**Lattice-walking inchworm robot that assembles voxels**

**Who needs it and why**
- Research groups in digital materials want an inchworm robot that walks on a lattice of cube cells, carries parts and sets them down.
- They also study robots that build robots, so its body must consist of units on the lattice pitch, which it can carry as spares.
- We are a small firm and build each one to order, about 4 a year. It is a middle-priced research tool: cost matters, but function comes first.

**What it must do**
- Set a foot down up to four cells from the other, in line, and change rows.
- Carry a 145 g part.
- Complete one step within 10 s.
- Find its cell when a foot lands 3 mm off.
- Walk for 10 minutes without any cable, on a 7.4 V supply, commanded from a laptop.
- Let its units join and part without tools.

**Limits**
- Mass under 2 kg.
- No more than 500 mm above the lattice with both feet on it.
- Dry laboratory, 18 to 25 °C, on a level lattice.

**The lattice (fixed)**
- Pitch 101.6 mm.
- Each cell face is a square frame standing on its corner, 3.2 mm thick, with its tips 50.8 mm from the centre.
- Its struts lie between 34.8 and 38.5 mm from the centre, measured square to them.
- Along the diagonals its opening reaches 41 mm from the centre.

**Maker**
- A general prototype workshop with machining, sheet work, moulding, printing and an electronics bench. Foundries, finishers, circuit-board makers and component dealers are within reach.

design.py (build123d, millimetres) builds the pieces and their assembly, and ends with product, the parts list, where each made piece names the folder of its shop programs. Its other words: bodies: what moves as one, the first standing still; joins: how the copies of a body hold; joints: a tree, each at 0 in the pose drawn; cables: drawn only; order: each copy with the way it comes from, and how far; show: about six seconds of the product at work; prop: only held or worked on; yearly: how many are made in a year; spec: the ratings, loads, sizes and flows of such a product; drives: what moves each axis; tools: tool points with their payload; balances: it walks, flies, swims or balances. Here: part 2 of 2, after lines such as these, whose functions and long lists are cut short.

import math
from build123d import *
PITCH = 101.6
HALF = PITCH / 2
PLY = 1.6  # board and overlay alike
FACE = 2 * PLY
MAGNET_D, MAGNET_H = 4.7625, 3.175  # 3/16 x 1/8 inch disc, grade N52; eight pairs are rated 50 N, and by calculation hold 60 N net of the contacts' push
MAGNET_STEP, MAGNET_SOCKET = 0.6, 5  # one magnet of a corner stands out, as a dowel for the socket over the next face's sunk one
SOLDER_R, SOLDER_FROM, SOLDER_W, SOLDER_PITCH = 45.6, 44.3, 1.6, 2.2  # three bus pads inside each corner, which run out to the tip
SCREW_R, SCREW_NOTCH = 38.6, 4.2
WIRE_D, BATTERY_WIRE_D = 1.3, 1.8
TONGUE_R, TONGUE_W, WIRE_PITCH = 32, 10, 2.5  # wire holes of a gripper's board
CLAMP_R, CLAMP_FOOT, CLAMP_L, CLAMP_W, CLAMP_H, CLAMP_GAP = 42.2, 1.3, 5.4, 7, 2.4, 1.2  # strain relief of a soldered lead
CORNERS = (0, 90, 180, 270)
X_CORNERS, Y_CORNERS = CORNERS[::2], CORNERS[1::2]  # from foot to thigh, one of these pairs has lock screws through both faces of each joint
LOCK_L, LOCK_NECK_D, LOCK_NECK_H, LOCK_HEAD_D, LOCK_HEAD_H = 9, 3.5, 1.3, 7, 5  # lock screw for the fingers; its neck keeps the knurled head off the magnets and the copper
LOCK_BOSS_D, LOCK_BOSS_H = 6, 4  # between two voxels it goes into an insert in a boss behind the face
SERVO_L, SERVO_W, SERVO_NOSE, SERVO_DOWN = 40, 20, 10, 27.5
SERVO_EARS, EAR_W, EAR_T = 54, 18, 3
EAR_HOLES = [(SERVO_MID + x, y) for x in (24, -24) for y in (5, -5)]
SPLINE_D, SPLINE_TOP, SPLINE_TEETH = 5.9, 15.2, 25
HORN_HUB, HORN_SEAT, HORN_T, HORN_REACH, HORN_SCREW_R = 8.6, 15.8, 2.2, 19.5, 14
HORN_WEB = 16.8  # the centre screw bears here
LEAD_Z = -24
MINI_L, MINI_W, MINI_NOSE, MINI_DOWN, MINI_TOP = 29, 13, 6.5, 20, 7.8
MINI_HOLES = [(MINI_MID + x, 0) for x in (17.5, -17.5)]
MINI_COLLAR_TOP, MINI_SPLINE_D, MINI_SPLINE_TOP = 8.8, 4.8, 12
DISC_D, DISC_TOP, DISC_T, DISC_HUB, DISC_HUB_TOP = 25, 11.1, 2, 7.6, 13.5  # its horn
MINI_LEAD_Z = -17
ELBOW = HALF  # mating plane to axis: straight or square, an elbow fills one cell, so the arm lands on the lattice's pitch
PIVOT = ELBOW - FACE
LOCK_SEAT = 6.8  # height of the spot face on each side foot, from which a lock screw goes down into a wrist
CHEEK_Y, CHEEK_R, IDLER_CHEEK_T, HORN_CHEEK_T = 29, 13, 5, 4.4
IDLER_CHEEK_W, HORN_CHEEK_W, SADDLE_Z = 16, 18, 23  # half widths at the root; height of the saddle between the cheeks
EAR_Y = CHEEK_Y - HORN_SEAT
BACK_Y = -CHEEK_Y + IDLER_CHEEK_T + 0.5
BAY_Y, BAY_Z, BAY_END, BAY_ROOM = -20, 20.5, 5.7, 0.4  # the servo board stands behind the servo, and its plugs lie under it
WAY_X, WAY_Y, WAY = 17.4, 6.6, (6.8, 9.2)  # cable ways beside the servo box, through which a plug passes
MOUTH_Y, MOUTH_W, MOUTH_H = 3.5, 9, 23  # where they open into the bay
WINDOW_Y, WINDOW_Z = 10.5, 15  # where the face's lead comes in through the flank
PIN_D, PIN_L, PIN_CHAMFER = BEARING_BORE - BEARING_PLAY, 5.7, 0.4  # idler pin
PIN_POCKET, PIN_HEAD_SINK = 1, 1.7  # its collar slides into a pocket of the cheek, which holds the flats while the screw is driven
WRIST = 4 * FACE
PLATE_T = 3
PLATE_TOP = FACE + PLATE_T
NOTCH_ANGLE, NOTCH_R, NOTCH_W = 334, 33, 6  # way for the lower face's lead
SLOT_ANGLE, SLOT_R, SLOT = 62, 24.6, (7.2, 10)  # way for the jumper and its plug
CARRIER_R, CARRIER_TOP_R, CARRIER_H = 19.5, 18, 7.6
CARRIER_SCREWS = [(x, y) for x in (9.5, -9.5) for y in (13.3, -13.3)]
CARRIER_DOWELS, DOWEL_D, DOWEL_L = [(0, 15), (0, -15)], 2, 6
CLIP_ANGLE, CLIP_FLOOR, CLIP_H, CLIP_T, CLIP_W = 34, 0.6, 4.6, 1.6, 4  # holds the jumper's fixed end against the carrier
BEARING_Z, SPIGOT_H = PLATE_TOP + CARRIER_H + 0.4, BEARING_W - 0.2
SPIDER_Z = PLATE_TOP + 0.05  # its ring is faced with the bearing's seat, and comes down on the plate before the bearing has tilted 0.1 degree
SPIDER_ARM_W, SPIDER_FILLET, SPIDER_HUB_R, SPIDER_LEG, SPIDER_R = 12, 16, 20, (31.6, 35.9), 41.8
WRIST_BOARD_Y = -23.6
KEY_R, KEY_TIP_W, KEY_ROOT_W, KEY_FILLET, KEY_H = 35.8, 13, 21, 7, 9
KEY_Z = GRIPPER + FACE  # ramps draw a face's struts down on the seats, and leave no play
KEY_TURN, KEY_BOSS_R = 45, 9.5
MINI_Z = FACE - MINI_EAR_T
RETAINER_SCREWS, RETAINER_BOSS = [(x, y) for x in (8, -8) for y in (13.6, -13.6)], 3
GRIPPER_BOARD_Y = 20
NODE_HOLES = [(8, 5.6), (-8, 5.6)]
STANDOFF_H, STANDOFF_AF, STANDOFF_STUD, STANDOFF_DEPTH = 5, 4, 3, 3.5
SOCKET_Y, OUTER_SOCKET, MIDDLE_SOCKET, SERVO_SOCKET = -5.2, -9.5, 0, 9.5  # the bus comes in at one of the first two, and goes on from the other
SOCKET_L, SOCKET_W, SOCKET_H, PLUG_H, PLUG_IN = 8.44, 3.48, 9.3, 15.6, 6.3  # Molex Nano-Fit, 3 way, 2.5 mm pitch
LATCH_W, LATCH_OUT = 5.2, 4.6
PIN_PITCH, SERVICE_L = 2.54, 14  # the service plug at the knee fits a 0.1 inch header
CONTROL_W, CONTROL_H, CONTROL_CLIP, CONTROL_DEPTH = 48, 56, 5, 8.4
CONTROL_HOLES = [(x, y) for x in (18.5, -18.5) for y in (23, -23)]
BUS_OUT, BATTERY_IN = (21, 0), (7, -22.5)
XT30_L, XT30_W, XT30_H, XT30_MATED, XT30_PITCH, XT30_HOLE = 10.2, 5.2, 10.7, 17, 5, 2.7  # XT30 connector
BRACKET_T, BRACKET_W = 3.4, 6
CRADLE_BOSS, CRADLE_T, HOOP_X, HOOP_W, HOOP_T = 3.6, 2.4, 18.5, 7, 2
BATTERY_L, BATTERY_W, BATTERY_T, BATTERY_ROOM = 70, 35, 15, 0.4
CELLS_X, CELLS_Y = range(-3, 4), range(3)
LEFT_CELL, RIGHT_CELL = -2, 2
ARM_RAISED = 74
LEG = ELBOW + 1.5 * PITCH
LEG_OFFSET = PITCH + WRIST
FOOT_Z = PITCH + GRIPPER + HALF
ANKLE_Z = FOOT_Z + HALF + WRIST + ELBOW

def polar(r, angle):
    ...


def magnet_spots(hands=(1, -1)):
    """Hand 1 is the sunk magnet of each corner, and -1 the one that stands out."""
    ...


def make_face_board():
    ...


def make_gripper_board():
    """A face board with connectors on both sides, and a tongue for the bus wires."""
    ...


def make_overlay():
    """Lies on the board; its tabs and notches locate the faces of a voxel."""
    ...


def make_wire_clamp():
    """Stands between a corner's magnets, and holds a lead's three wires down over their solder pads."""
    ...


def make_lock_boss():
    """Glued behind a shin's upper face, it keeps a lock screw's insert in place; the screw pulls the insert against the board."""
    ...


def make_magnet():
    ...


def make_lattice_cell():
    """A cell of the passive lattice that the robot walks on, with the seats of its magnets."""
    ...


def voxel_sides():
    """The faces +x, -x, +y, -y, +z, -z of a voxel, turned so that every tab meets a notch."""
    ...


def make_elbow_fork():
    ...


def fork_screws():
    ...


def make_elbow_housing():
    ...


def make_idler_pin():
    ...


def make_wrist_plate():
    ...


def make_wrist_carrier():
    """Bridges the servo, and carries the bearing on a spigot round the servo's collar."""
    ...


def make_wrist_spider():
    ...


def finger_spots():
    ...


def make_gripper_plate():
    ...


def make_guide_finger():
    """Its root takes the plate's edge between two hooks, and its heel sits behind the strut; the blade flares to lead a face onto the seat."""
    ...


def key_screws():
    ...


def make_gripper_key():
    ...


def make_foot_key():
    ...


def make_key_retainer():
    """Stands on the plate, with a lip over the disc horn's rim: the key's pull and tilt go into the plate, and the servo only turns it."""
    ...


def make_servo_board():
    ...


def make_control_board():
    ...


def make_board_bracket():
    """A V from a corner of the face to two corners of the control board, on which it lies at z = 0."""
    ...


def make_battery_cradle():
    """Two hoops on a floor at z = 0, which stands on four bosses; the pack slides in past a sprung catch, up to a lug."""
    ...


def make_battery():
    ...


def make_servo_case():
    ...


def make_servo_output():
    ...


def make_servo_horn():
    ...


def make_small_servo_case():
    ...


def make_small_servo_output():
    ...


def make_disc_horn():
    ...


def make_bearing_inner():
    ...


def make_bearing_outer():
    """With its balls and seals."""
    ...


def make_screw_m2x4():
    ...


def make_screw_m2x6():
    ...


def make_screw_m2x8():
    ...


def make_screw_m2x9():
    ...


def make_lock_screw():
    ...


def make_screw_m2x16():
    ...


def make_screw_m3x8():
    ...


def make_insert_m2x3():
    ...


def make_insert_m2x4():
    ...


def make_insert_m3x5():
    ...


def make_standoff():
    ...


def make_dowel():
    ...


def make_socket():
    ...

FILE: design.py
def make_plug():
    with BuildPart() as plug:
        with BuildSketch(Plane.XY.offset(SOCKET_H)):
            Rectangle(SOCKET_L, SOCKET_W)
            Rectangle(LATCH_W - 1.1, LATCH_OUT - 0.55, align=(Align.CENTER, Align.MAX))
        extrude(amount=PLUG_H - SOCKET_H)
        with BuildSketch(Plane.XY.offset(SOCKET_H)):
            Rectangle(SOCKET_L - 1.1, SOCKET_W - 1.1)
            with Locations((0, 0.55 - LATCH_OUT)):  # latch
                Rectangle(LATCH_W - 1.1, 1.9, align=(Align.CENTER, Align.MIN))
        extrude(amount=0.2 - PLUG_IN)
    return plug.part


def make_service_plug():
    with BuildPart() as plug:
        Box(3 * PIN_PITCH, PIN_PITCH, SERVICE_L, align=(Align.CENTER, Align.CENTER, Align.MIN))
        with Locations((0, 0, SERVICE_L)):
            with GridLocations(PIN_PITCH, 0, 3, 1):
                Box(1, 1, 6, align=(Align.CENTER, Align.CENTER, Align.MAX), mode=Mode.SUBTRACT)
    return plug.part


def make_battery_socket():
    with BuildPart() as socket:
        with BuildSketch() as outline:
            Rectangle(XT30_L, XT30_W)
            fillet(outline.vertices().group_by(Axis.X)[0], 2.4)  # the round end is the key
        extrude(amount=XT30_H)
        with BuildSketch(Plane.XY.offset(XT30_H)):
            SlotOverall(XT30_L - 1.4, XT30_W - 1.4)
        extrude(amount=-6, mode=Mode.SUBTRACT)
    return socket.part


def make_battery_plug():
    with BuildPart() as plug:
        with BuildSketch(Plane.XY.offset(XT30_H)) as outline:
            Rectangle(XT30_L, XT30_W)
            fillet(outline.vertices().group_by(Axis.X)[0], 2.4)
        extrude(amount=XT30_MATED - XT30_H)
        with BuildSketch(Plane.XY.offset(XT30_H)):
            SlotOverall(XT30_L - 1.5, XT30_W - 1.5)
        extrude(amount=-5.8)
    return plug.part


# ================================================================ Modules: where each copy stands, what joins it, and in which order it goes in
places, joins, order, cables = {}, [], [], []
bodies = {name: [] for name in ("right foot", "right ankle", "right leg", "left leg", "left ankle", "left foot", "arm", "left key", "right key", "arm key")}
FLIP, TURN_OVER = Rot(180, 0, 0), Rot(0, 180, 0)
UP, DOWN = (0, 0, 1), (0, 0, -1)


def point(frame, *at):
    return [round(v, 4) for v in (frame * Pos(*at)).position]


def way(frame, *along):
    return [round(v, 6) for v in (frame * Pos(*along)).position - frame.position]


def copy(piece, body, at):
    places.setdefault(piece, []).append(at)
    bodies[body].append(f"{piece}-{len(places[piece])}")
    return bodies[body][-1]


def put(names, frame=None, side=UP, travel=15):
    step = {"put": [names] if isinstance(names, str) else names}
    return step if frame is None else {**step, "from": way(frame, *side), "travel": travel}


def group(name, *steps):
    order.append({"group": name, "steps": list(steps)})
    return "@" + name


def screws(piece, body, spots):
    """Screws and standoffs are set with a light thread lock that suits plastics."""
    return [copy(piece, body, spot) for spot in spots]


def inserts(piece, body, spots, host):
    names = screws(piece, body, spots)
    joins.extend([name, host, "press"] for name in names)  # knurled, and melted in with an iron
    return names


def corner_spots(frame, corners=CORNERS):
    """The screw holes of a face or of what stands on it."""
    return [frame * Pos(*polar(SCREW_R, a)) for a in corners]


# ---- Wiring. A way is a list of corners (body, place, step from one wire to the next).
BEND = 3.4  # bends have a radius of so many diameters
FLAT, LYING = WIRE_D, WIRE_D / 2 + 0.05
LOOP_IN, LOOP_OUT = CARRIER_R + 0.8, SPIDER_LEG[0] - 0.9  # a wrist's jumper lies folded between the carrier and the spider's ring
LOOP_FOLD, LOOP_END = -45, -2  # angles from the servo's nose, in mid-range
LOOP_Z = PLATE_T + CLIP_FLOOR + 1.5 * WIRE_D
THREE_WIRES = {1: "red plastic", 0: "#e0b020 plastic", -1: "black plastic"}  # power, data, ground


def wires(corners, colours=THREE_WIRES, d=WIRE_D):
    for k, colour in colours.items():
        spots = [at + step * k for _, at, step in corners]
        legs = [(b - a).normalized() for a, b in zip(spots, spots[1:])]
        through = [(corners[0][0], spots[0], legs[0])]
        for (body, _, _), spot, into, out in zip(corners[1:], spots[1:], legs, legs[1:]):
            half, radius = math.radians(into.get_angle(out)) / 2, BEND * d
            middle = spot + (out - into).normalized() * radius * (1 / math.cos(half) - 1)
            through += [(body, spot - into * radius * math.tan(half), into), (body, middle, (into + out).normalized()), (body, spot + out * radius * math.tan(half), out)]
        through.append((corners[-1][0], spots[-1], legs[-1]))
        cables.append({"d": d, "finish": colour, "through": [[body, [round(v, 2) for v in at], [round(v, 3) for v in along]] for body, at, along in through]})


def along(body, frame, step, *spots):
    return [(body, Vector(point(frame, *spot)), Vector(way(frame, *step))) for spot in spots]


def from_pads(body, side, corner):
    """Wires that are soldered to a corner's three pads, and leave sideways over the board, away from the sunk magnet."""
    pads = side["at"] * Rot(0, 0, corner) * Pos(0, 0, -FACE - LYING)
    plus = 1 if corner % 180 == 0 else -1
    return along(body, pads, (plus * FLAT, plus * SOLDER_PITCH, 0), (SOLDER_R, 0, 0)) + along(body, pads, (plus * FLAT, 0, 0), (SOLDER_R, -9, 0))


def into_plug(body, node, socket, rise=5, fan=0):
    """fan: how much higher each wire turns than the one before it."""
    return along(body, node, (WIRE_PITCH, 0, fan), (socket, SOCKET_Y, PLY + PLUG_H + rise)) + along(body, node, (WIRE_PITCH, 0, 0), (socket, SOCKET_Y, PLY + PLUG_H))


def power_leads(body, at, floor, front):
    end, (x, y) = -BATTERY_L / 2, BATTERY_IN
    wires(along(body, floor, (0, 0, 1), (end, -12, 6), (end - 9, -12, 6), (end - 9, 14, 8), (end + 4, -y + 1, 12)) + along(body, floor, (0, 1, 0), (x - 16, -y, 19))
          + along(body, at, (XT30_PITCH / 2, 0, 0), (x, y, -XT30_MATED - 8), (x, y, -XT30_MATED)), {1: "red plastic", -1: "black plastic"}, BATTERY_WIRE_D)
    x, y = BUS_OUT
    wires(along(body, at, (0, WIRE_PITCH, 0), (x, y, PLY), (x, y, PLY + 4.5)) + along(body, at, (0, FLAT, 0), (x + 7, -12, PLY + 5.5), (x + 16, -19, PLY + 6.5))
          + from_pads(body, front, 270)[::-1])


def gripper_leads(body, at, node):
    nose, tail, side, z = MINI_NOSE + 2, MINI_NOSE - MINI_L - 2, MINI_W / 2 + 2.5, MINI_Z + MINI_LEAD_Z
    wires(along(body, at, (0, 0, -FLAT), (MINI_NOSE, 0, z), (nose + 2.5, 0, z), (nose + 2.5, -side, z + 1), (tail, -side, z + 4), (tail, side, z + 5), (nose, side, z + 6),
                (nose, -side, z + 7), (tail - 1.5, -side, z + 8.5), (tail - 1.5, side - 1, z + 9.5)) + along(body, at, (-FLAT, 0, -FLAT), (tail + 6.5, side + 2.5, z + 9.5))
          + along(body, at, (-FLAT, 0, 0), (tail + 6, side + 2, z + 1), (tail + 8.5, side - 3.5, z - 7.7)) + into_plug(body, node, SERVO_SOCKET, 4.5))
    wires(along(body, at, (0, -WIRE_PITCH, 0), (TONGUE_R, 0, PLY), (TONGUE_R, 0, -4)) + along(body, at, (-0.9, -0.9, 0), (19, 2, -19)) + along(body, at, (-FLAT, 0, 0), (13, 5, -23.5))
          + into_plug(body, node, OUTER_SOCKET, 4.5))


def loop_run(r, first, last):
    steps = math.ceil(abs(last - first) / 15)
    return [(*polar(r, first + (last - first) * k / steps), LOOP_Z) for k in range(steps + 1)]


def wrist_leads(fixed, moving, seat, node, tap, jumper, twist):
    """tap, jumper: where the leads of the lower and of the upper face begin."""
    nose, tail, side = SERVO_NOSE + 2, SERVO_NOSE - SERVO_L - 2, SERVO_W / 2 + 2
    wires(along(fixed, seat, (0, 0, FLAT), (SERVO_NOSE, 0, LEAD_Z), (nose + 3, 0, LEAD_Z), (nose + 3, side, LEAD_Z + 1), (tail, side, LEAD_Z + 3), (tail, -side, LEAD_Z + 4))
          + along(fixed, seat, (-FLAT, 0, FLAT), (-SERVO_SOCKET - 2, -side - 1, LEAD_Z - 2)) + into_plug(fixed, node, SERVO_SOCKET, 5.5))
    notch, slot, leg = [seat * Rot(0, 0, a) for a in (NOTCH_ANGLE, SLOT_ANGLE, 45 + twist)]
    s = math.copysign(1, tap[1][2].dot(Vector(way(notch, 1, 0, 0))))  # the side on which power lies
    wires(tap + along(fixed, notch, (0, s * FLAT, 0), (40, 0, LYING), (NOTCH_R + 0.3, 0, LYING), (NOTCH_R - 1, -1, -12))
          + along(fixed, seat, (-FLAT, 0, 0), (19, -18, -27)) + into_plug(fixed, node, OUTER_SOCKET))
    fold = LOOP_FOLD + twist * LOOP_OUT / (LOOP_IN + LOOP_OUT)  # the fold rolls as the wrist turns, and the length stays
    middle, radius = (LOOP_OUT + LOOP_IN) / 2, (LOOP_OUT - LOOP_IN) / 2
    turn = [(middle + x, y, LOOP_Z) for x, y in (polar(radius, a) for a in (-45, -90, -135))]
    s, under = math.copysign(1, jumper[1][2].dot(Vector(way(leg, 1, 0, 0)))), WRIST - 2 * FACE - LYING
    wires(jumper + along(moving, leg, (s * 0.9, -s * 0.9, 0), (*polar(37.5, -22), under), (*polar(31.5, -33), under))
          + along(moving, seat, (0, 0, FLAT), *loop_run(LOOP_OUT, LOOP_END + twist, fold)) + along(moving, seat * Rot(0, 0, fold), (0, 0, FLAT), *turn)
          + along(fixed, seat, (0, 0, FLAT), *loop_run(LOOP_IN, fold, CLIP_ANGLE + 8)) + along(fixed, slot, (0, FLAT, FLAT), (SLOT_R - 1, 1, LOOP_Z))
          + along(fixed, slot, (0, FLAT, 0), (SLOT_R, 0, -9)) + along(fixed, seat, (-FLAT, 0, 0), (18, 8, -13), (17, -11, -16), (3, -17, -27)) + into_plug(fixed, node, MIDDLE_SOCKET),
          dict.fromkeys(THREE_WIRES, "white plastic"))


def elbow_leads(fixed, moving, base, root, node, tap, jumper, looped):
    """tap, jumper: where the leads of the housing's and of the fork's face begin."""
    y, top, lane = EAR_Y + LEAD_Z, PIVOT + SERVO_NOSE, WAY_Y - 2.2
    if looped:  # the spare length hangs in the next voxel
        down = (along(fixed, base, (0, FLAT, -FLAT), (-WAY_X, lane, 3)) + along(fixed, base, (0, FLAT, 0), (-WAY_X, -21, -7), (-14, -21, -20), (-2, -21, -18))
                + along(fixed, base, (-FLAT, 0, 0), (-4, -9, -6), (-SERVO_SOCKET, 6, 4)))
    else:
        down = along(fixed, base, (0, FLAT, 0), (-WAY_X, lane, MOUTH_H - 1.5))
    wires(along(fixed, base, (0, FLAT, 0), (0, y, top), (0, y, top + 4.5), (-WAY_X, y, top + 4.5), (-WAY_X, lane, PIVOT - 10)) + down
          + into_plug(fixed, node, SERVO_SOCKET, 6.2, 0 if looped else -FLAT))
    wires(tap + along(fixed, base, (1.1, -0.7, 0), (-21, 35, 1.5)) + along(fixed, base, (0, 0, -FLAT), (-31, WINDOW_Y + 1, WINDOW_Z - 0.5))
          + along(fixed, base, (0, -0.9, -0.9), (-WAY_X - 2, WINDOW_Y - 2, WINDOW_Z - 2)) + along(fixed, base, (0, -FLAT, 0), (-WAY_X + 2, 3.4, WINDOW_Z - 3))
          + into_plug(fixed, node, MIDDLE_SOCKET, 6.2, -FLAT))
    # The jumper sags in the fork and goes over the servo's nose; with the fork on the near side, its slack bows out there
    over = [(-12, 0, PIVOT + 13)] if (base.inverse() * root).position.X < 0 else [(15, 0, PIVOT + 18), (-3, 0, PIVOT + 23.5), (-3, 0, PIVOT + 13)]
    wires(jumper + along(moving, root, (-0.9, 0.9, 0), (-22, 31, 3), (-16, 19, 11.5)) + along(moving, root, (0, FLAT, 0), (-5, 12, 16), (0, 3, SADDLE_Z - 0.5))
          + along(fixed, base, (0, FLAT, 0), *over, (WAY_X - 1, 0, PIVOT + 13), (WAY_X, lane, PIVOT - 10), (WAY_X, lane, MOUTH_H - 1.5)) + into_plug(fixed, node, OUTER_SOCKET, 6.2, FLAT))


def service_lead(body, at):
    """A short lead from a corner of a face, by which the bus is reached from outside."""
    plug = at * Location(Plane((-57.5, -18.5, 6.5), x_dir=(0.8, -0.6, 0), z_dir=(-0.6, -0.8, 0)))
    wires(along(body, at, (0, -SOLDER_PITCH, 0), (-SOLDER_R, 0, -FACE - LYING), (-55, 0, -FACE - LYING)) + along(body, at, (FLAT, 0, 0), (-55, 0, 6.5))
          + along(body, plug, (FLAT, 0, 0), (0, 0, -9), (0, 0, 0)), dict.fromkeys(THREE_WIRES, "black plastic"))
    return copy("Service plug", body, plug)


def face(body, at, kind="Face board", leads=()):
    """A laminated face with its eight magnets, north and south out in turn. leads: corners at which wires are soldered on and clamped, before the face is fitted."""
    board, overlay = copy(kind, body, at * Pos(0, 0, -FACE)), copy("Overlay", body, at * Pos(0, 0, -PLY))
    proud, sunk = [[copy("Magnet", body, at * spot * Pos(0, 0, -MAGNET_H - hand * MAGNET_STEP)) for spot in magnet_spots([hand])] for hand in (-1, 1)]
    clamps = [copy("Wire clamp", body, at * Rot(0, 0, corner) * Pos(CLAMP_R, 0, -FACE) * FLIP) for corner in leads]
    joins.extend([piece, board, "glue"] for piece in proud + sunk + clamps)
    joins.extend([magnet, overlay, "press"] for magnet in proud)
    steps = [put(board), put(overlay, at), put(proud + sunk, at), *[put(clamp, at, DOWN) for clamp in clamps]]
    return {"at": at, "body": body, "board": board, "magnets": proud + sunk, "group": group("face " + overlay.split("-")[1], *steps)}


def click(one, other):
    """Two faces hold each other by their magnets, and eight of these pass the twist as dowels."""
    spot = lambda name: places["Magnet"][int(name.split("-")[1]) - 1].position
    joins.extend([a, min(other["magnets"], key=lambda b: (spot(a) - spot(b)).length), "magnet"] for a in one["magnets"])


def lock(side, corners=X_CORNERS, piece="Lock screw"):
    """The step that keeps a joint from peeling open: two screws go from inside the next voxel through both faces, into this side's inserts.
    Fingers must free the knurled ones again, so these get no thread lock."""
    body, at = side["body"], side["at"]
    return [put(screws(piece, body, corner_spots(at * Pos(0, 0, FACE), corners)), at)]


def bossed(side):
    """A voxel's face with two bosses for lock screws, which are glued on before the voxel is built."""
    body, at, steps = side["body"], side["at"], [put(side["group"])]
    for spot in corner_spots(at * Pos(0, 0, -FACE) * FLIP, X_CORNERS):
        boss = copy("Lock boss", body, spot)
        joins.append([boss, side["board"], "glue"])
        threaded = group("lock boss " + boss.split("-")[1], put(boss), put(inserts("Insert M2x4", body, [spot * Pos(0, 0, LOCK_BOSS_H)], boss), spot))
        steps.append(put(threaded, at, DOWN))
    return group("bossed " + side["group"][1:], *steps)


def lock_ankle(side):
    """Between a wrist and its elbow the two screws go down through the elbow's side feet, into the spider's inserts; the elbow swings away from each for the driver."""
    feet = [side["at"] * Rot(0, 0, a) * Pos(SCREW_R, 0, FACE + LOCK_SEAT) for a in X_CORNERS]
    return [{"put": screws("Screw M2x16", side["body"], [foot]), "path": [way(foot, 0, 0, 16.2), way(foot, 3, 0, 0), way(side["at"], 0, -PITCH, 0)]} for foot in feet]

def voxel(name, body, at, control=False, bosses=False):
    sides = dict(zip(("+x", "-x", "+y", "-y", "+z", "-z"), [face(body, at * side) for side in voxel_sides()]))
    # At each corner solder passes the bus on, and epoxy on both sides of the pads carries the load
    joins.extend([sides[a]["board"], sides[b]["board"], how] for a in sides for b in sides if a[1] < b[1] for how in ("solder", "glue"))
    if bosses:
        sides["+z"]["group"] = bossed(sides["+z"])
    if control:
        sides["-y"]["group"] = controller(body, at * Pos(0, FACE + CONTROL_DEPTH + PLY - HALF, 0) * Rot(90, 0, 0), sides["-y"])
    first, *rest = [sides[k] for k in ("-z", "+x", "+y", "-x", "-y", "+z")]
    return {**sides, "group": group(name, put(first["group"]), *[put(s["group"], s["at"], UP, 50) for s in rest])}


def controller(body, at, front):
    """at: the control board's underside, with +z toward the front face."""
    floor = at * FLIP * Pos(0, 0, CRADLE_BOSS + CRADLE_T)
    cradle, battery, board = copy("Battery cradle", body, floor), copy("Battery", body, floor), copy("Control board", body, at)
    vees = [at * Rot(0, 0, a) * Pos(0, 0, PLY) for a in (0, 180)]
    brackets = [copy(piece, body, vee) for piece, vee in zip(("Upper bracket", "Lower bracket"), vees)]
    feet = [vee * Pos(0, SCREW_R, CONTROL_DEPTH) for vee in vees]
    holes = [at * Pos(x, y) for x, y in CONTROL_HOLES]
    inlet = [copy(piece, body, at * Pos(*BATTERY_IN) * FLIP) for piece in ("Battery socket", "Battery plug")]
    joins.extend([[battery, cradle, "snap"], [inlet[0], board, "solder"]])
    power_leads(body, at, floor, front)
    return group("control face", put(cradle), put(inserts("Insert M2x4", body, holes, cradle), at), put(board, at), put(inlet, at, DOWN, 25), put(brackets, at),
                 put([inserts("Insert M2x4", body, [foot], bracket)[0] for foot, bracket in zip(feet, brackets)], at),
                 put(screws("Screw M2x8", body, [hole * Pos(0, 0, PLY + BRACKET_T) for hole in holes]), at), put(front["group"], at),
                 put(screws("Screw M2x6", body, [foot * Pos(0, 0, PLY) for foot in feet]), at), put(battery, floor, (-1, 0, 0), 80))


def servo_board(body, at, host, raised, bus=(OUTER_SOCKET, MIDDLE_SOCKET)):
    """The steps that fit an actuator's own board, and those that plug in its leads; at: its underside. bus: the bus sockets that get a plug."""
    board = copy("Servo board", body, at)
    spot = lambda x: at * Pos(x, SOCKET_Y, PLY)
    sockets = [copy("Socket", body, spot(OUTER_SOCKET)), copy("Socket", body, spot(MIDDLE_SOCKET)), copy("Servo socket", body, spot(SERVO_SOCKET))]
    plugs = [*[copy("Plug", body, spot(x)) for x in bus], copy("Servo plug", body, spot(SERVO_SOCKET))]
    joins.extend([socket, board, "solder"] for socket in sockets)
    holes = [at * Pos(x, y) for x, y in NODE_HOLES]
    seats = [hole * Pos(0, 0, -STANDOFF_H * raised) for hole in holes]
    nuts, heads = inserts("Insert M2x3", body, seats, host), screws("Screw M2x4", body, [hole * Pos(0, 0, PLY) for hole in holes])
    fitted = group("servo board " + board.split("-")[1], put(board), put(sockets, at))
    if raised:
        return [put(nuts, at), put(screws("Standoff", body, seats), at), put(fitted, at, UP, 25), put(heads, at)], put(plugs, at)
    # In an elbow the screws are driven through the servo's empty pocket, and the plugs come in through the face
    return [put(nuts, at, UP, 70), put(fitted, at, (0, -1, 0), 35), put(heads, at, UP, 70)], {"put": plugs, "path": [way(at, 0, 0, PLUG_IN + 0.5), way(at, 0, -30, 0)]}


def horn_steps(body, at, spots, kind="Servo horn"):
    """The cross horn on its spline, screwed to the spider or fork under it."""
    horn = copy(kind, body, at)
    return [put(horn, at), put(screws("Screw M2x6", body, [spot * Pos(0, 0, HORN_T) for spot in spots]), at), put(copy("Screw M3x8", body, at * Pos(0, 0, HORN_WEB)), at)]


def wrist(name, fixed, moving, at, twist, servo_angle, service=(), screwed=CORNERS):
    """at: the servo side's mating plane; twist: how far the spider side stands from the middle of its range; screwed: corners at which the faces have screws of their own.
    Carrier, bearing and spider are bonded into one cartridge, which comes off by its screws."""
    turned = at * Rot(0, 0, twist)
    tap, jumper = (45 - servo_angle) % 360, (45 + servo_angle) % 360
    low, high = face(fixed, at * FLIP, leads=(tap, *service)), face(moving, turned * Pos(0, 0, WRIST), leads=[jumper])
    seat, shaft = at * Rot(0, 0, servo_angle) * Pos(0, 0, FACE), turned * Pos(0, 0, FACE)
    deck = seat * Pos(0, 0, PLATE_T)
    plate, carrier = copy("Wrist plate", fixed, seat), copy("Wrist carrier", fixed, deck)
    dowels = [copy("Dowel", fixed, seat * Pos(x, y)) for x, y in CARRIER_DOWELS]
    servo = [copy("Servo case", fixed, seat), copy("Servo output", moving, shaft)]
    inner, outer = copy("Bearing inner ring", fixed, at * Pos(0, 0, BEARING_Z)), copy("Bearing outer ring", moving, at * Pos(0, 0, BEARING_Z))
    spider = copy("Wrist spider", moving, turned * Rot(0, 0, jumper) * Pos(0, 0, SPIDER_Z))
    joins.extend([[inner, carrier, "glue"], [outer, spider, "glue"], *[[dowel, plate, "press"] for dowel in dowels]])
    tops = [shaft * Pos(*polar(HORN_SCREW_R, a), HORN_SEAT) for a in CORNERS]
    node = seat * Pos(0, WRIST_BOARD_Y, -STANDOFF_H) * TURN_OVER
    board_steps, plug_in = servo_board(fixed, node, plate, True)
    pinned = group(name + " plate", put(plate), put(dowels, at), put(inserts("Insert M2x3", fixed, corner_spots(at * Pos(0, 0, FACE) * FLIP), plate), at, DOWN))
    rotor = group(name + " spider", put(spider), put(inserts("Insert M2x4", moving, tops, spider), at),
                  put(inserts("Insert M2x3", moving, corner_spots(turned * Pos(0, 0, WRIST - FACE)), spider), at), put(high["group"], at, UP, 20),
                  put(screws("Screw M2x4", moving, corner_spots(turned * Pos(0, 0, WRIST - PLY), screwed)), at))
    whole = group(name, put(carrier), put(inserts("Insert M3x5", fixed, [deck * Pos(x, y) * FLIP for x, y in EAR_HOLES[:2]], carrier), at, DOWN),
                  put(inserts("Insert M2x4", fixed, [deck * Pos(x, y) * FLIP for x, y in CARRIER_SCREWS], carrier), at, DOWN), put(pinned, at, DOWN),
                  put(screws("Screw M2x6", fixed, [seat * Pos(x, y) * FLIP for x, y in CARRIER_SCREWS]), at, DOWN), put(servo, at, DOWN, 30),
                  put(screws("Screw M3x8", fixed, [seat * Pos(x, y) * FLIP for x, y in EAR_HOLES[:2]]), at, DOWN, 40), put(low["group"], at, DOWN, 40),
                  put(screws("Screw M2x4", fixed, corner_spots(at * Pos(0, 0, PLY) * FLIP, screwed)), at, DOWN), *board_steps,
                  put([inner, outer], at), put(rotor, at, UP, 20), *horn_steps(moving, shaft, tops), plug_in)
    wrist_leads(fixed, moving, seat, node, from_pads(fixed, low, tap), from_pads(moving, high, jumper), twist)
    return {"low": low, "high": high, "servo": servo, "group": whole, "seat": seat}


def elbow(name, fixed, moving, housing_axis, fork_axis, kind="Elbow fork", looped=False, on_wrist=None):
    """Each half's frame lies on the axis, with its face at -z and the horn at +y.
    on_wrist: at an ankle, the half that stands on the wrist; the lock screws pass its side feet, which have no inserts."""
    motor, screwed = ("Ankle servo", Y_CORNERS) if on_wrist else ("Servo", CORNERS)
    base, root = housing_axis * Pos(0, 0, -PIVOT), fork_axis * Pos(0, 0, -PIVOT)
    feet = {half: corner_spots(at * FLIP, Y_CORNERS if half == on_wrist else CORNERS) for half, at in (("housing", base), ("fork", root))}
    tap, jumper = 270, 180  # corners on the horn's side, where the faces never close
    low = face(fixed, base * Pos(0, 0, -FACE) * FLIP, leads=[tap])
    high = face(moving, root * Pos(0, 0, -FACE) * FLIP * Rot(0, 0, 90), leads=[jumper])  # bent square, tab meets notch
    on_axis = Location(Plane((0, EAR_Y, 0), x_dir=UP, z_dir=(0, 1, 0)))
    seat, shaft = housing_axis * on_axis, fork_axis * on_axis
    housing, fork = copy("Elbow housing", fixed, base), copy(kind, moving, root)
    servo = [copy(motor + " case", fixed, seat), copy(motor + " output", moving, shaft)]
    ring = seat * Pos(0, 0, BACK_Y - EAR_Y)
    inner, outer = copy("Bearing inner ring", moving, ring), copy("Bearing outer ring", fixed, ring)
    pin = copy("Idler pin", moving, shaft * Pos(0, 0, IDLER_CHEEK_T - PIN_POCKET - CHEEK_Y - EAR_Y))
    joins.extend([[outer, housing, "glue"], [inner, pin, "glue"]])  # the pin's bond sets after its screw is tight, and so takes up the stack
    tops = [shaft * Pos(z, x, HORN_SEAT) for x, z in fork_screws()]
    node = base * Location(Plane((0, BAY_Y, BAY_Z), x_dir=(-1, 0, 0), z_dir=(0, 1, 0)))
    board_steps, plug_in = servo_board(fixed, node, housing, False)
    whole = group(name, put(housing), put(inserts("Insert M3x5", fixed, [seat * Pos(x, y) for x, y in EAR_HOLES], housing), seat, UP, 40),
                  put(inserts("Insert M2x4", fixed, feet["housing"], housing), base, DOWN), put([inner, outer], seat, DOWN, 25), put(pin, seat, DOWN, 25), *board_steps,
                  put(servo, seat, UP, 60), put(screws("Screw M3x8", fixed, [seat * Pos(x, y, EAR_T) for x, y in EAR_HOLES]), seat, UP, 40),
                  put(fork, root, DOWN, 45), put(inserts("Insert M2x4", moving, tops, fork), seat), put(inserts("Insert M2x4", moving, feet["fork"], fork), root, DOWN),
                  *horn_steps(moving, shaft, tops, motor + " horn"), put(copy("Screw M3x8", moving, shaft * Pos(0, 0, PIN_HEAD_SINK - CHEEK_Y - EAR_Y) * FLIP), seat, DOWN),
                  put(low["group"], base, DOWN), put(screws("Screw M2x6", fixed, corner_spots(base * Pos(0, 0, -PLY) * FLIP, screwed)), base, DOWN),
                  put(high["group"], root, DOWN), put(screws("Screw M2x6", moving, corner_spots(root * Pos(0, 0, -PLY) * FLIP, screwed)), root, DOWN), plug_in)
    elbow_leads(fixed, moving, base, root, node, from_pads(fixed, low, tap), from_pads(moving, high, jumper), looped)
    return {"housing": low, "fork": high, "servo": servo, "group": whole}


def gripper(name, fixed, moving, at, kind, screwed=CORNERS):
    """The key stands open, along the diagonals. screwed: corners at which the face has screws of its own."""
    back = face(fixed, at * FLIP, "Gripper board")
    seat, deck = at * Pos(0, 0, MINI_Z), at * Pos(0, 0, PLATE_TOP)
    plate, retainer = copy("Gripper plate", fixed, at * Pos(0, 0, FACE)), copy("Key retainer", fixed, deck)
    fingers = [copy("Guide finger", fixed, at * spot * Rot(90, 0, 0)) for spot in finger_spots()]
    joins.extend([finger, back["board"], "glue"] for finger in fingers)
    servo = [copy("Small servo case", fixed, seat), copy("Small servo output", moving, seat)]
    horn, key = copy("Disc horn", moving, seat), copy(kind, moving, at * Pos(0, 0, KEY_Z))
    node = at * Pos(0, GRIPPER_BOARD_Y, FACE - STANDOFF_H) * TURN_OVER
    board_steps, plug_in = servo_board(fixed, node, plate, True, [OUTER_SOCKET])
    cap = group(name + " retainer", put(retainer), put(inserts("Insert M2x4", fixed, [deck * Pos(x, y) * FLIP for x, y in RETAINER_SCREWS], retainer), at, DOWN))
    whole = group(name, put(plate), put(inserts("Insert M2x3", fixed, corner_spots(at * Pos(0, 0, FACE) * FLIP), plate), at, DOWN),
                  put(inserts("Insert M2x3", fixed, [deck * Pos(x, y) for x, y in MINI_HOLES], plate), at), put(servo, at, DOWN, 25),
                  put(screws("Screw M2x6", fixed, [seat * Pos(x, y) * FLIP for x, y in MINI_HOLES]), at, DOWN, 30),
                  *[put(fingers[2 * k:2 * k + 2], at * Rot(0, 0, a + 45), (1, 0, 0)) for k, a in enumerate(CORNERS)], put(back["group"], at, DOWN, 30),
                  put(screws("Screw M2x4", fixed, corner_spots(at * Pos(0, 0, PLY) * FLIP, screwed)), at, DOWN),
                  put(horn, at), put(copy("Screw M2x6", moving, seat * Pos(0, 0, DISC_HUB_TOP)), at), put(cap, at),
                  put(screws("Screw M2x6", fixed, [at * Pos(x, y, FACE) * FLIP for x, y in RETAINER_SCREWS]), at, DOWN, 30), put(key, at),
                  put(screws("Screw M2x6", moving, [seat * Pos(x, y, DISC_TOP + 4) for x, y in key_screws()]), at), *board_steps, plug_in)
    gripper_leads(fixed, at, node)
    return {"back": back, "servo": servo, "group": whole, "key": key, "at": at, "seat": seat}


# ================================================================ The robot
def stance(dx, dy=0.0, dz=0.0):
    """Yaw of the legs' planes, and each leg's lean from upright, with the right foot dx, dy, dz from the left."""
    span = math.hypot(dx, dy)
    level = math.sqrt(span ** 2 - LEG_OFFSET ** 2)
    slope, spread = math.degrees(math.atan2(dz, level)), math.degrees(math.asin(math.hypot(level, dz) / 2 / LEG))
    return math.degrees(math.atan2(dy, dx) - math.asin(LEG_OFFSET / span)), spread - slope, spread + slope


STRIDE = (RIGHT_CELL - LEFT_CELL) * PITCH
YAW, LEAN, _ = stance(STRIDE)
left_foot, right_foot = Pos(LEFT_CELL * PITCH, 0, FOOT_Z), Pos(RIGHT_CELL * PITCH, 0, FOOT_Z)
left_ankle, right_ankle = [foot * Pos(0, 0, ANKLE_Z - FOOT_Z) * Rot(0, 0, YAW) for foot in (left_foot, right_foot)]
left_leg, right_leg = left_ankle * Rot(0, LEAN, 0), right_ankle * Rot(0, -LEAN, 0)
shoulder = right_foot * Pos(HALF + ELBOW, 0, 0)
arm = shoulder * Rot(0, 90 - ARM_RAISED, 0)

cells = {(i, j): copy("Lattice cell", "right foot", Pos(i * PITCH, j * PITCH, HALF)) for j in CELLS_Y for i in CELLS_X}

left_grip = gripper("left gripper", "left foot", "left key", left_foot * Pos(0, 0, -HALF) * TURN_OVER, "Foot key", screwed=Y_CORNERS)
control_voxel = voxel("control voxel", "left foot", left_foot, control=True)
left_wrist = wrist("left wrist", "left foot", "left ankle", left_foot * Pos(0, 0, HALF), YAW, 225, screwed=Y_CORNERS)
left_elbow = elbow("left elbow", "left leg", "left ankle", left_leg * TURN_OVER, left_ankle, looped=True, on_wrist="fork")
left_shin = voxel("left shin", "left leg", left_leg * Pos(0, 0, LEG - PITCH), bosses=True)
left_thigh = voxel("left thigh", "left leg", left_leg * Pos(0, 0, LEG))
knee = wrist("knee", "right leg", "left leg", right_leg * Pos(0, -HALF, LEG) * Rot(90, 0, 0), 90 - 2 * LEAN, 315, service=[180])
right_thigh = voxel("right thigh", "right leg", right_leg * Pos(0, 0, LEG))
right_shin = voxel("right shin", "right leg", right_leg * Pos(0, 0, LEG - PITCH), bosses=True)
right_elbow = elbow("right elbow", "right ankle", "right leg", right_ankle, right_leg * TURN_OVER, on_wrist="housing")
right_wrist = wrist("right wrist", "right foot", "right ankle", right_foot * Pos(0, 0, HALF), YAW, 225, screwed=Y_CORNERS)
foot_voxel = voxel("foot voxel", "right foot", right_foot)
right_grip = gripper("right gripper", "right foot", "right key", right_foot * Pos(0, 0, -HALF) * TURN_OVER, "Foot key", screwed=Y_CORNERS)
arm_elbow = elbow("arm elbow", "right foot", "arm", shoulder * Rot(0, 90, 0) * Rot(0, 0, 180), arm * FLIP, "Arm fork")
arm_grip = gripper("arm gripper", "arm", "arm key", arm * Pos(0, 0, ELBOW) * Rot(0, 0, -90), "Gripper key")

# The fourteen face joints, in the order in which the modules are clicked on: module, its face, the face that takes it, and the steps that lock them
CHAIN = [(control_voxel, control_voxel["-z"], left_grip["back"], lock(left_grip["back"], piece="Screw M2x9")),
         (left_wrist, left_wrist["low"], control_voxel["+z"], lock(left_wrist["low"])),
         (left_elbow, left_elbow["fork"], left_wrist["high"], lock_ankle(left_wrist["high"])),
         (left_shin, left_shin["-z"], left_elbow["housing"], lock(left_elbow["housing"])),
         (left_thigh, left_thigh["-z"], left_shin["+z"], lock(left_shin["+z"])),
         (knee, knee["high"], left_thigh["+y"], []),
         (right_thigh, right_thigh["-y"], knee["low"], []),
         (right_shin, right_shin["+z"], right_thigh["-z"], lock(right_shin["+z"])),
         (right_elbow, right_elbow["fork"], right_shin["-z"], lock(right_elbow["fork"], Y_CORNERS)),
         (right_wrist, right_wrist["high"], right_elbow["housing"], lock_ankle(right_wrist["high"])),
         (foot_voxel, foot_voxel["+z"], right_wrist["low"], lock(right_wrist["low"])),
         (right_grip, right_grip["back"], foot_voxel["-z"], lock(right_grip["back"])),
         (arm_elbow, arm_elbow["housing"], foot_voxel["+x"], []),
         (arm_grip, arm_grip["back"], arm_elbow["fork"], [])]
order.append(put(left_grip["group"]))
for module, own, host, locking in CHAIN:
    click(own, host)
    order.extend([put(module["group"], host["at"], UP, 35), *locking])
order.append(put(service_lead("right leg", knee["low"]["at"]), knee["low"]["at"], (-0.6, -0.8, 0)))
order.extend(put(cell, Pos(), DOWN, 30) for cell in cells.values())

if __name__ == "__main__":
    def copies(piece, shape):
        return [place * shape for place in places[piece]]

    fork, bracket, socket, plug = make_elbow_fork(), make_board_bracket(), make_socket(), make_plug()
    servo_case, servo_output, servo_horn = make_servo_case(), make_servo_output(), make_servo_horn()
    assembly = Compound(children=[
        *copies("Face board", make_face_board()),  # Face board
        *copies("Gripper board", make_gripper_board()),  # Gripper board
        *copies("Overlay", make_overlay()),  # Overlay
        *copies("Wire clamp", make_wire_clamp()),  # Wire clamp
        *copies("Magnet", make_magnet()),  # Magnet
        *copies("Elbow housing", make_elbow_housing()),  # Elbow housing
        *copies("Elbow fork", fork),  # Elbow fork
        *copies("Arm fork", fork),  # Arm fork
        *copies("Idler pin", make_idler_pin()),  # Idler pin
        *copies("Wrist plate", make_wrist_plate()),  # Wrist plate
        *copies("Wrist carrier", make_wrist_carrier()),  # Wrist carrier
        *copies("Wrist spider", make_wrist_spider()),  # Wrist spider
        *copies("Gripper plate", make_gripper_plate()),  # Gripper plate
        *copies("Guide finger", make_guide_finger()),  # Guide finger
        *copies("Gripper key", make_gripper_key()),  # Gripper key
        *copies("Foot key", make_foot_key()),  # Foot key
        *copies("Key retainer", make_key_retainer()),  # Key retainer
        *copies("Servo board", make_servo_board()),  # Servo board
        *copies("Control board", make_control_board()),  # Control board
        *copies("Upper bracket", bracket),  # Upper bracket
        *copies("Lower bracket", bracket),  # Lower bracket
        *copies("Battery cradle", make_battery_cradle()),  # Battery cradle
        *copies("Battery", make_battery()),  # Battery
        *copies("Servo case", servo_case),  # Servo case
        *copies("Servo output", servo_output),  # Servo output
        *copies("Servo horn", servo_horn),  # Servo horn
        *copies("Ankle servo case", servo_case),  # Ankle servo case
        *copies("Ankle servo output", servo_output),  # Ankle servo output
        *copies("Ankle servo horn", servo_horn),  # Ankle servo horn
        *copies("Small servo case", make_small_servo_case()),  # Small servo case
        *copies("Small servo output", make_small_servo_output()),  # Small servo output
        *copies("Disc horn", make_disc_horn()),  # Disc horn
        *copies("Bearing inner ring", make_bearing_inner()),  # Bearing inner ring
        *copies("Bearing outer ring", make_bearing_outer()),  # Bearing outer ring
        *copies("Socket", socket),  # Socket
        *copies("Plug", plug),  # Plug
        *copies("Servo socket", socket),  # Servo socket
        *copies("Servo plug", plug),  # Servo plug
        *copies("Service plug", make_service_plug()),  # Service plug
        *copies("Battery socket", make_battery_socket()),  # Battery socket
        *copies("Battery plug", make_battery_plug()),  # Battery plug
        *copies("Screw M2x4", make_screw_m2x4()),  # Screw M2x4
        *copies("Screw M2x6", make_screw_m2x6()),  # Screw M2x6
        *copies("Screw M2x8", make_screw_m2x8()),  # Screw M2x8
        *copies("Screw M2x9", make_screw_m2x9()),  # Screw M2x9
        *copies("Lock screw", make_lock_screw()),  # Lock screw
        *copies("Screw M2x16", make_screw_m2x16()),  # Screw M2x16
        *copies("Screw M3x8", make_screw_m3x8()),  # Screw M3x8
        *copies("Lock boss", make_lock_boss()),  # Lock boss
        *copies("Insert M2x3", make_insert_m2x3()),  # Insert M2x3
        *copies("Insert M2x4", make_insert_m2x4()),  # Insert M2x4
        *copies("Insert M3x5", make_insert_m3x5()),  # Insert M3x5
        *copies("Standoff", make_standoff()),  # Standoff
        *copies("Dowel", make_dowel()),  # Dowel
        *copies("Lattice cell", make_lattice_cell()),  # Lattice cell
    ])


def made(folder, material, finish, **more):
    return {"folder": folder, "material": material, "finish": finish, **more}


def thread(d, pitch, top, bottom, male=False, at=(0, 0)):
    return {"male": male, "d": d, "pitch": pitch, "from": [*at, top], "to": [*at, bottom]}


def m2_screw(length, grams):
    return {"bought": f"button head socket screw M2x{length}", "material": "steel", "finish": "blackened steel", "grams": grams, "threads": [thread(2, 0.4, 0, -length, True)]}


def hinge(name, on, moves, frame, axis, low, high):
    return {"name": name, "type": "hinge", "on": on, "moves": moves, "at": point(frame, 0, 0, 0), "axis": way(frame, *axis), "range": [round(low, 1), round(high, 1)]}


def foot_at(dx, dy, dz, seconds, **more):
    yaw, left, right = stance(dx, dy, dz)
    move = {"left wrist": yaw - YAW, "left elbow": left - LEAN, "knee": 2 * LEAN - left - right, "right elbow": right - LEAN, "right wrist": YAW - yaw}
    return {"move": {**{joint: round(angle, 3) for joint, angle in move.items()}, **more}, "seconds": seconds}


SERVO = "standard digital servo, coreless motor, titanium gears, potentiometer, 7.4 V, 3.4 N m"
# The ankles' elbows have the 70 kg cm kind: the same case, spline and stall current, geared lower
ANKLE_SERVO = "standard digital servo, brushless motor, steel gears, potentiometer, 7.4 V, 6.9 N m"
SMALL_SERVO = "mini digital servo, metal gears, potentiometer, 7.4 V, 0.42 N m"
BEARING = "thin section ball bearing 6702-2RS, 15 x 21 x 4"
CONNECTOR = "Molex Nano-Fit connector, 3 way, latched, 8 A, keyed "
XT30 = "XT30 battery connector, 2 way, keyed, 15 A"
STEP = STRIDE - PITCH

product = {
    "name": "Voxel assembling inchworm robot",
    "yearly": 4,
    "pieces": {
        "Face board": made("face_board", "FR4", "black plastic"),
        "Gripper board": made("gripper_board", "FR4", "black plastic"),
        "Overlay": made("overlay", "acetal (POM)", "white plastic"),
        "Wire clamp": made("wire_clamp", "resin", "#8f94a3 plastic"),
        "Lock boss": made("lock_boss", "PLA", "black plastic"),
        "Elbow housing": made("elbow_housing", "PLA", "black plastic"),
        "Elbow fork": made("elbow_fork", "PLA", "black plastic"),
        "Arm fork": made("elbow_fork", "PLA", "#7d8590 plastic"),
        "Idler pin": made("idler_pin", "aluminium 6061-T6", "aluminium", threads=[thread(3, 0.5, PIN_L, 0)]),
        "Wrist plate": made("wrist_plate", "acetal (POM)", "white plastic"),
        "Wrist carrier": made("wrist_carrier", "PLA", "white plastic"),
        "Wrist spider": made("wrist_spider", "PLA", "black plastic"),
        "Gripper plate": made("gripper_plate", "acetal (POM)", "white plastic"),
        "Guide finger": made("guide_finger", "PLA", "black plastic"),
        "Gripper key": made("gripper_key", "resin", "#8f94a3 plastic"),
        "Foot key": made("foot_key", "resin", "#8f94a3 plastic"),
        "Key retainer": made("key_retainer", "PLA", "black plastic"),
        "Servo board": made("servo_board", "FR4", "#b9814c plastic"),
        "Control board": made("control_board", "FR4", "#b9814c plastic"),
        "Upper bracket": made("board_bracket", "PLA", "#9a9ea6 plastic"),
        "Lower bracket": made("board_bracket", "PLA", "black plastic"),
        "Battery cradle": made("battery_cradle", "PLA", "#9a9ea6 plastic"),
        "Magnet": {"bought": f"MAGNET {MAGNET_D}x{MAGNET_H}", "finish": "nickel", "grams": 0.42},
        "Battery": {"bought": "lithium polymer battery pack 2S, 7.4 V, 1 Ah, 25C, with protection board and thermistor", "material": "lithium polymer", "finish": "#23262e plastic", "grams": 60},
        "Servo case": {"bought": SERVO, "material": "aluminium and nylon", "finish": "#26262a plastic", "grams": 65},
        "Servo output": {"bought": SERVO, "material": "steel", "finish": "steel", "grams": 3, "threads": [thread(3, 0.5, SPLINE_TOP, SPLINE_TOP - 8)]},
        "Servo horn": {"bought": "servo cross horn, 25 teeth", "material": "PA6-GF30", "finish": "black plastic", "grams": 1.8},
        "Ankle servo case": {"bought": ANKLE_SERVO, "material": "aluminium", "finish": "#26262a paint", "grams": 78},
        "Ankle servo output": {"bought": ANKLE_SERVO, "material": "steel", "finish": "steel", "grams": 3, "threads": [thread(3, 0.5, SPLINE_TOP, SPLINE_TOP - 8)]},
        "Ankle servo horn": {"bought": "servo cross horn, 25 teeth, aluminium", "material": "aluminium", "finish": "black paint", "grams": 3.1},
        "Small servo case": {"bought": SMALL_SERVO, "material": "nylon", "finish": "black plastic", "grams": 21},
        "Small servo output": {"bought": SMALL_SERVO, "material": "brass", "finish": "brass", "grams": 1, "threads": [thread(2, 0.4, MINI_SPLINE_TOP, MINI_SPLINE_TOP - 6)]},
        "Disc horn": {"bought": "servo disc horn, 25 mm, 25 teeth, tapped M2", "material": "aluminium", "finish": "black paint", "grams": 2.8,
                      "threads": [thread(2, 0.4, DISC_TOP, DISC_TOP - DISC_T, at=at) for at in key_screws()]},
        "Bearing inner ring": {"bought": BEARING, "material": "bearing steel", "finish": "ground steel", "grams": 1.3},
        "Bearing outer ring": {"bought": BEARING, "material": "bearing steel", "finish": "ground steel", "grams": 2.1},
        "Socket": {"bought": CONNECTOR + "black", "material": "nylon and tinned brass", "finish": "black plastic", "grams": 0.6},
        "Plug": {"bought": CONNECTOR + "black", "material": "nylon and tinned brass", "finish": "black plastic", "grams": 0.5},
        "Servo socket": {"bought": CONNECTOR + "white", "material": "nylon and tinned brass", "finish": "white plastic", "grams": 0.6},
        "Servo plug": {"bought": CONNECTOR + "white", "material": "nylon and tinned brass", "finish": "white plastic", "grams": 0.5},
        "Service plug": {"bought": "crimp connector housing, 3 way, 2.54 mm pitch, 3 A", "material": "nylon and tinned brass", "finish": "black plastic", "grams": 0.4},
        "Screw M2x4": m2_screw(4, 0.15),
        "Screw M2x6": m2_screw(6, 0.19),
        "Screw M2x8": m2_screw(8, 0.23),
        "Screw M2x9": m2_screw(9, 0.25),
        "Lock screw": {"bought": "knurled thumb screw M2x9, 7 mm head on a 3.5 mm neck, turned to order", "material": "steel", "finish": "steel", "grams": 1.7,
                       "threads": [thread(2, 0.4, 0, -LOCK_L, True)]},
        "Screw M2x16": m2_screw(16, 0.39),
        "Screw M3x8": {"bought": "ISO7380 M3x8", "finish": "blackened steel"},
        "Insert M2x3": {"bought": "INSERT M2x3"},
        "Insert M2x4": {"bought": "INSERT M2x4"},
        "Insert M3x5": {"bought": "INSERT M3x5"},

        "Standoff": {"bought": "male-female hexagon standoff M2 x 5 + 3, 4 across flats, brass", "material": "brass", "finish": "brass", "grams": 0.58,
                     "threads": [thread(2, 0.4, -0.6, -STANDOFF_STUD, True), thread(2, 0.4, STANDOFF_H, STANDOFF_H - STANDOFF_DEPTH)]},
        "Dowel": {"bought": f"ISO2338 {DOWEL_D}x{DOWEL_L}"},
        "Battery socket": {"bought": XT30, "material": "nylon and gilt brass", "finish": "#c9a227 plastic", "grams": 0.7},
        "Battery plug": {"bought": XT30, "material": "nylon and gilt brass", "finish": "#c9a227 plastic", "grams": 0.8},
        "Lattice cell": {"bought": "passive lattice cell, 101.6 mm, with its magnets", "material": "PLA with neodymium magnets", "finish": "#f1ece2 plastic", "grams": 35, "prop": True},
    },
    "bodies": bodies,
    "joins": joins,
    # Either foot can stand. The tree starts at the right one, which stands in a long step
    "joints": [
        hinge("right wrist", "right foot", "right ankle", right_wrist["seat"], DOWN, YAW - 90, YAW + 90),
        hinge("right elbow", "right ankle", "right leg", right_ankle, (0, -1, 0), -90 - LEAN, 90 - LEAN),
        hinge("knee", "right leg", "left leg", knee["seat"], UP, 2 * LEAN - 180, 2 * LEAN),
        hinge("left elbow", "left leg", "left ankle", left_ankle, (0, -1, 0), -90 - LEAN, 90 - LEAN),
        hinge("left wrist", "left ankle", "left foot", left_wrist["seat"], DOWN, -90 - YAW, 90 - YAW),
        hinge("arm elbow", "right foot", "arm", shoulder, (0, 1, 0), ARM_RAISED - 90, ARM_RAISED + 90),
        hinge("left key", "left foot", "left key", left_grip["seat"], UP, 0, KEY_TURN),
        hinge("right key", "right foot", "right key", right_grip["seat"], UP, 0, KEY_TURN),
        hinge("arm key", "arm", "arm key", arm_grip["seat"], UP, 0, KEY_TURN),
    ],
    # Peak is the servos' stall torque at 7.4 V, and a third of it lasts. The gait is an inchworm's: the light left foot opens or closes
    # a long stance, and the right one is lifted within two cells of it, and one across.
    "drives": [*[{"joint": joint, "by": module["servo"], "rated": 1.15, "peak": 3.4, "speed": 430, "brake": False}
                 for joint, module in (("left wrist", left_wrist), ("knee", knee), ("right wrist", right_wrist), ("arm elbow", arm_elbow))],
               *[{"joint": joint, "by": module["servo"], "rated": 2.3, "peak": 6.9, "speed": 270, "brake": False}
                 for joint, module in (("left elbow", left_elbow), ("right elbow", right_elbow))],
               *[{"joint": joint, "by": module["servo"], "rated": 0.14, "peak": 0.42, "speed": 460, "brake": False}
                 for joint, module in (("left key", left_grip), ("right key", right_grip), ("arm key", arm_grip))]],
    "tools": [{"on": arm_grip["key"], "at": point(arm_grip["at"], 0, 0, KEY_Z + KEY_H), "payload_kg": 0.22}],
    "balances": True,  # it walks, with one foot locked in the lattice
    # Rails: 7.4 V from the pack, through an 8 A fuse and the control board's MOSFET, to the bus of every face (8 A a joint; the gait draws 7 A at most);
    # 3.3 V, 0.25 A, for the radio from the control board's step-down converter; 3.3 V, 5 mA, from each servo board's own regulator.
    # The slide switch opens the MOSFET's gate drive, and so cuts all drives; the controller watches the battery, and can do the same.
    # The radio stays on until the battery is unplugged. Wires are AWG 20, those of the bus with 0.05 mm strands for flexing.
    # Each of the nine servos (driver and potentiometer inside; 2 A lasting, 6 A at stall, the small ones 1.2 A) has its three-wire lead to its
    # own servo board, which reads its current at a shunt and switches it off when it stalls or has worked too long. Plugs and boards bear 8 A.
    # Each board taps the bus at a face, and three more wires carry it across each wrist and elbow: soldered and clamped at the face, plugged at the board.
    "cables": cables,
    "order": order,
    # One step: the right foot locks, and the light left one rises clear, draws in and swings to the next row, while the arm reaches out level.
    # The left foot locks, the arm's key turns as on a part, and the right foot is freed for its own step.
    "show": [{"move": {"right key": KEY_TURN}, "seconds": 0.3}, foot_at(STRIDE, 0, -8, 0.5), foot_at(STRIDE, 0, -16, 0.4), foot_at(STRIDE, 0, -35, 0.6), foot_at(STEP, 0, -70, 1),
             foot_at(STEP - PITCH, -PITCH, -35, 1.3, **{"arm elbow": ARM_RAISED}), foot_at(STEP - PITCH, -PITCH, -16, 0.5), foot_at(STEP - PITCH, -PITCH, -8, 0.3),
             foot_at(STEP - PITCH, -PITCH, 0, 0.4), {"move": {"left key": KEY_TURN, "arm key": KEY_TURN}, "seconds": 0.4}, {"move": {"right key": 0}, "seconds": 0.3}],
    "spec": {"grams": 1500, "volts": 7.4},
}
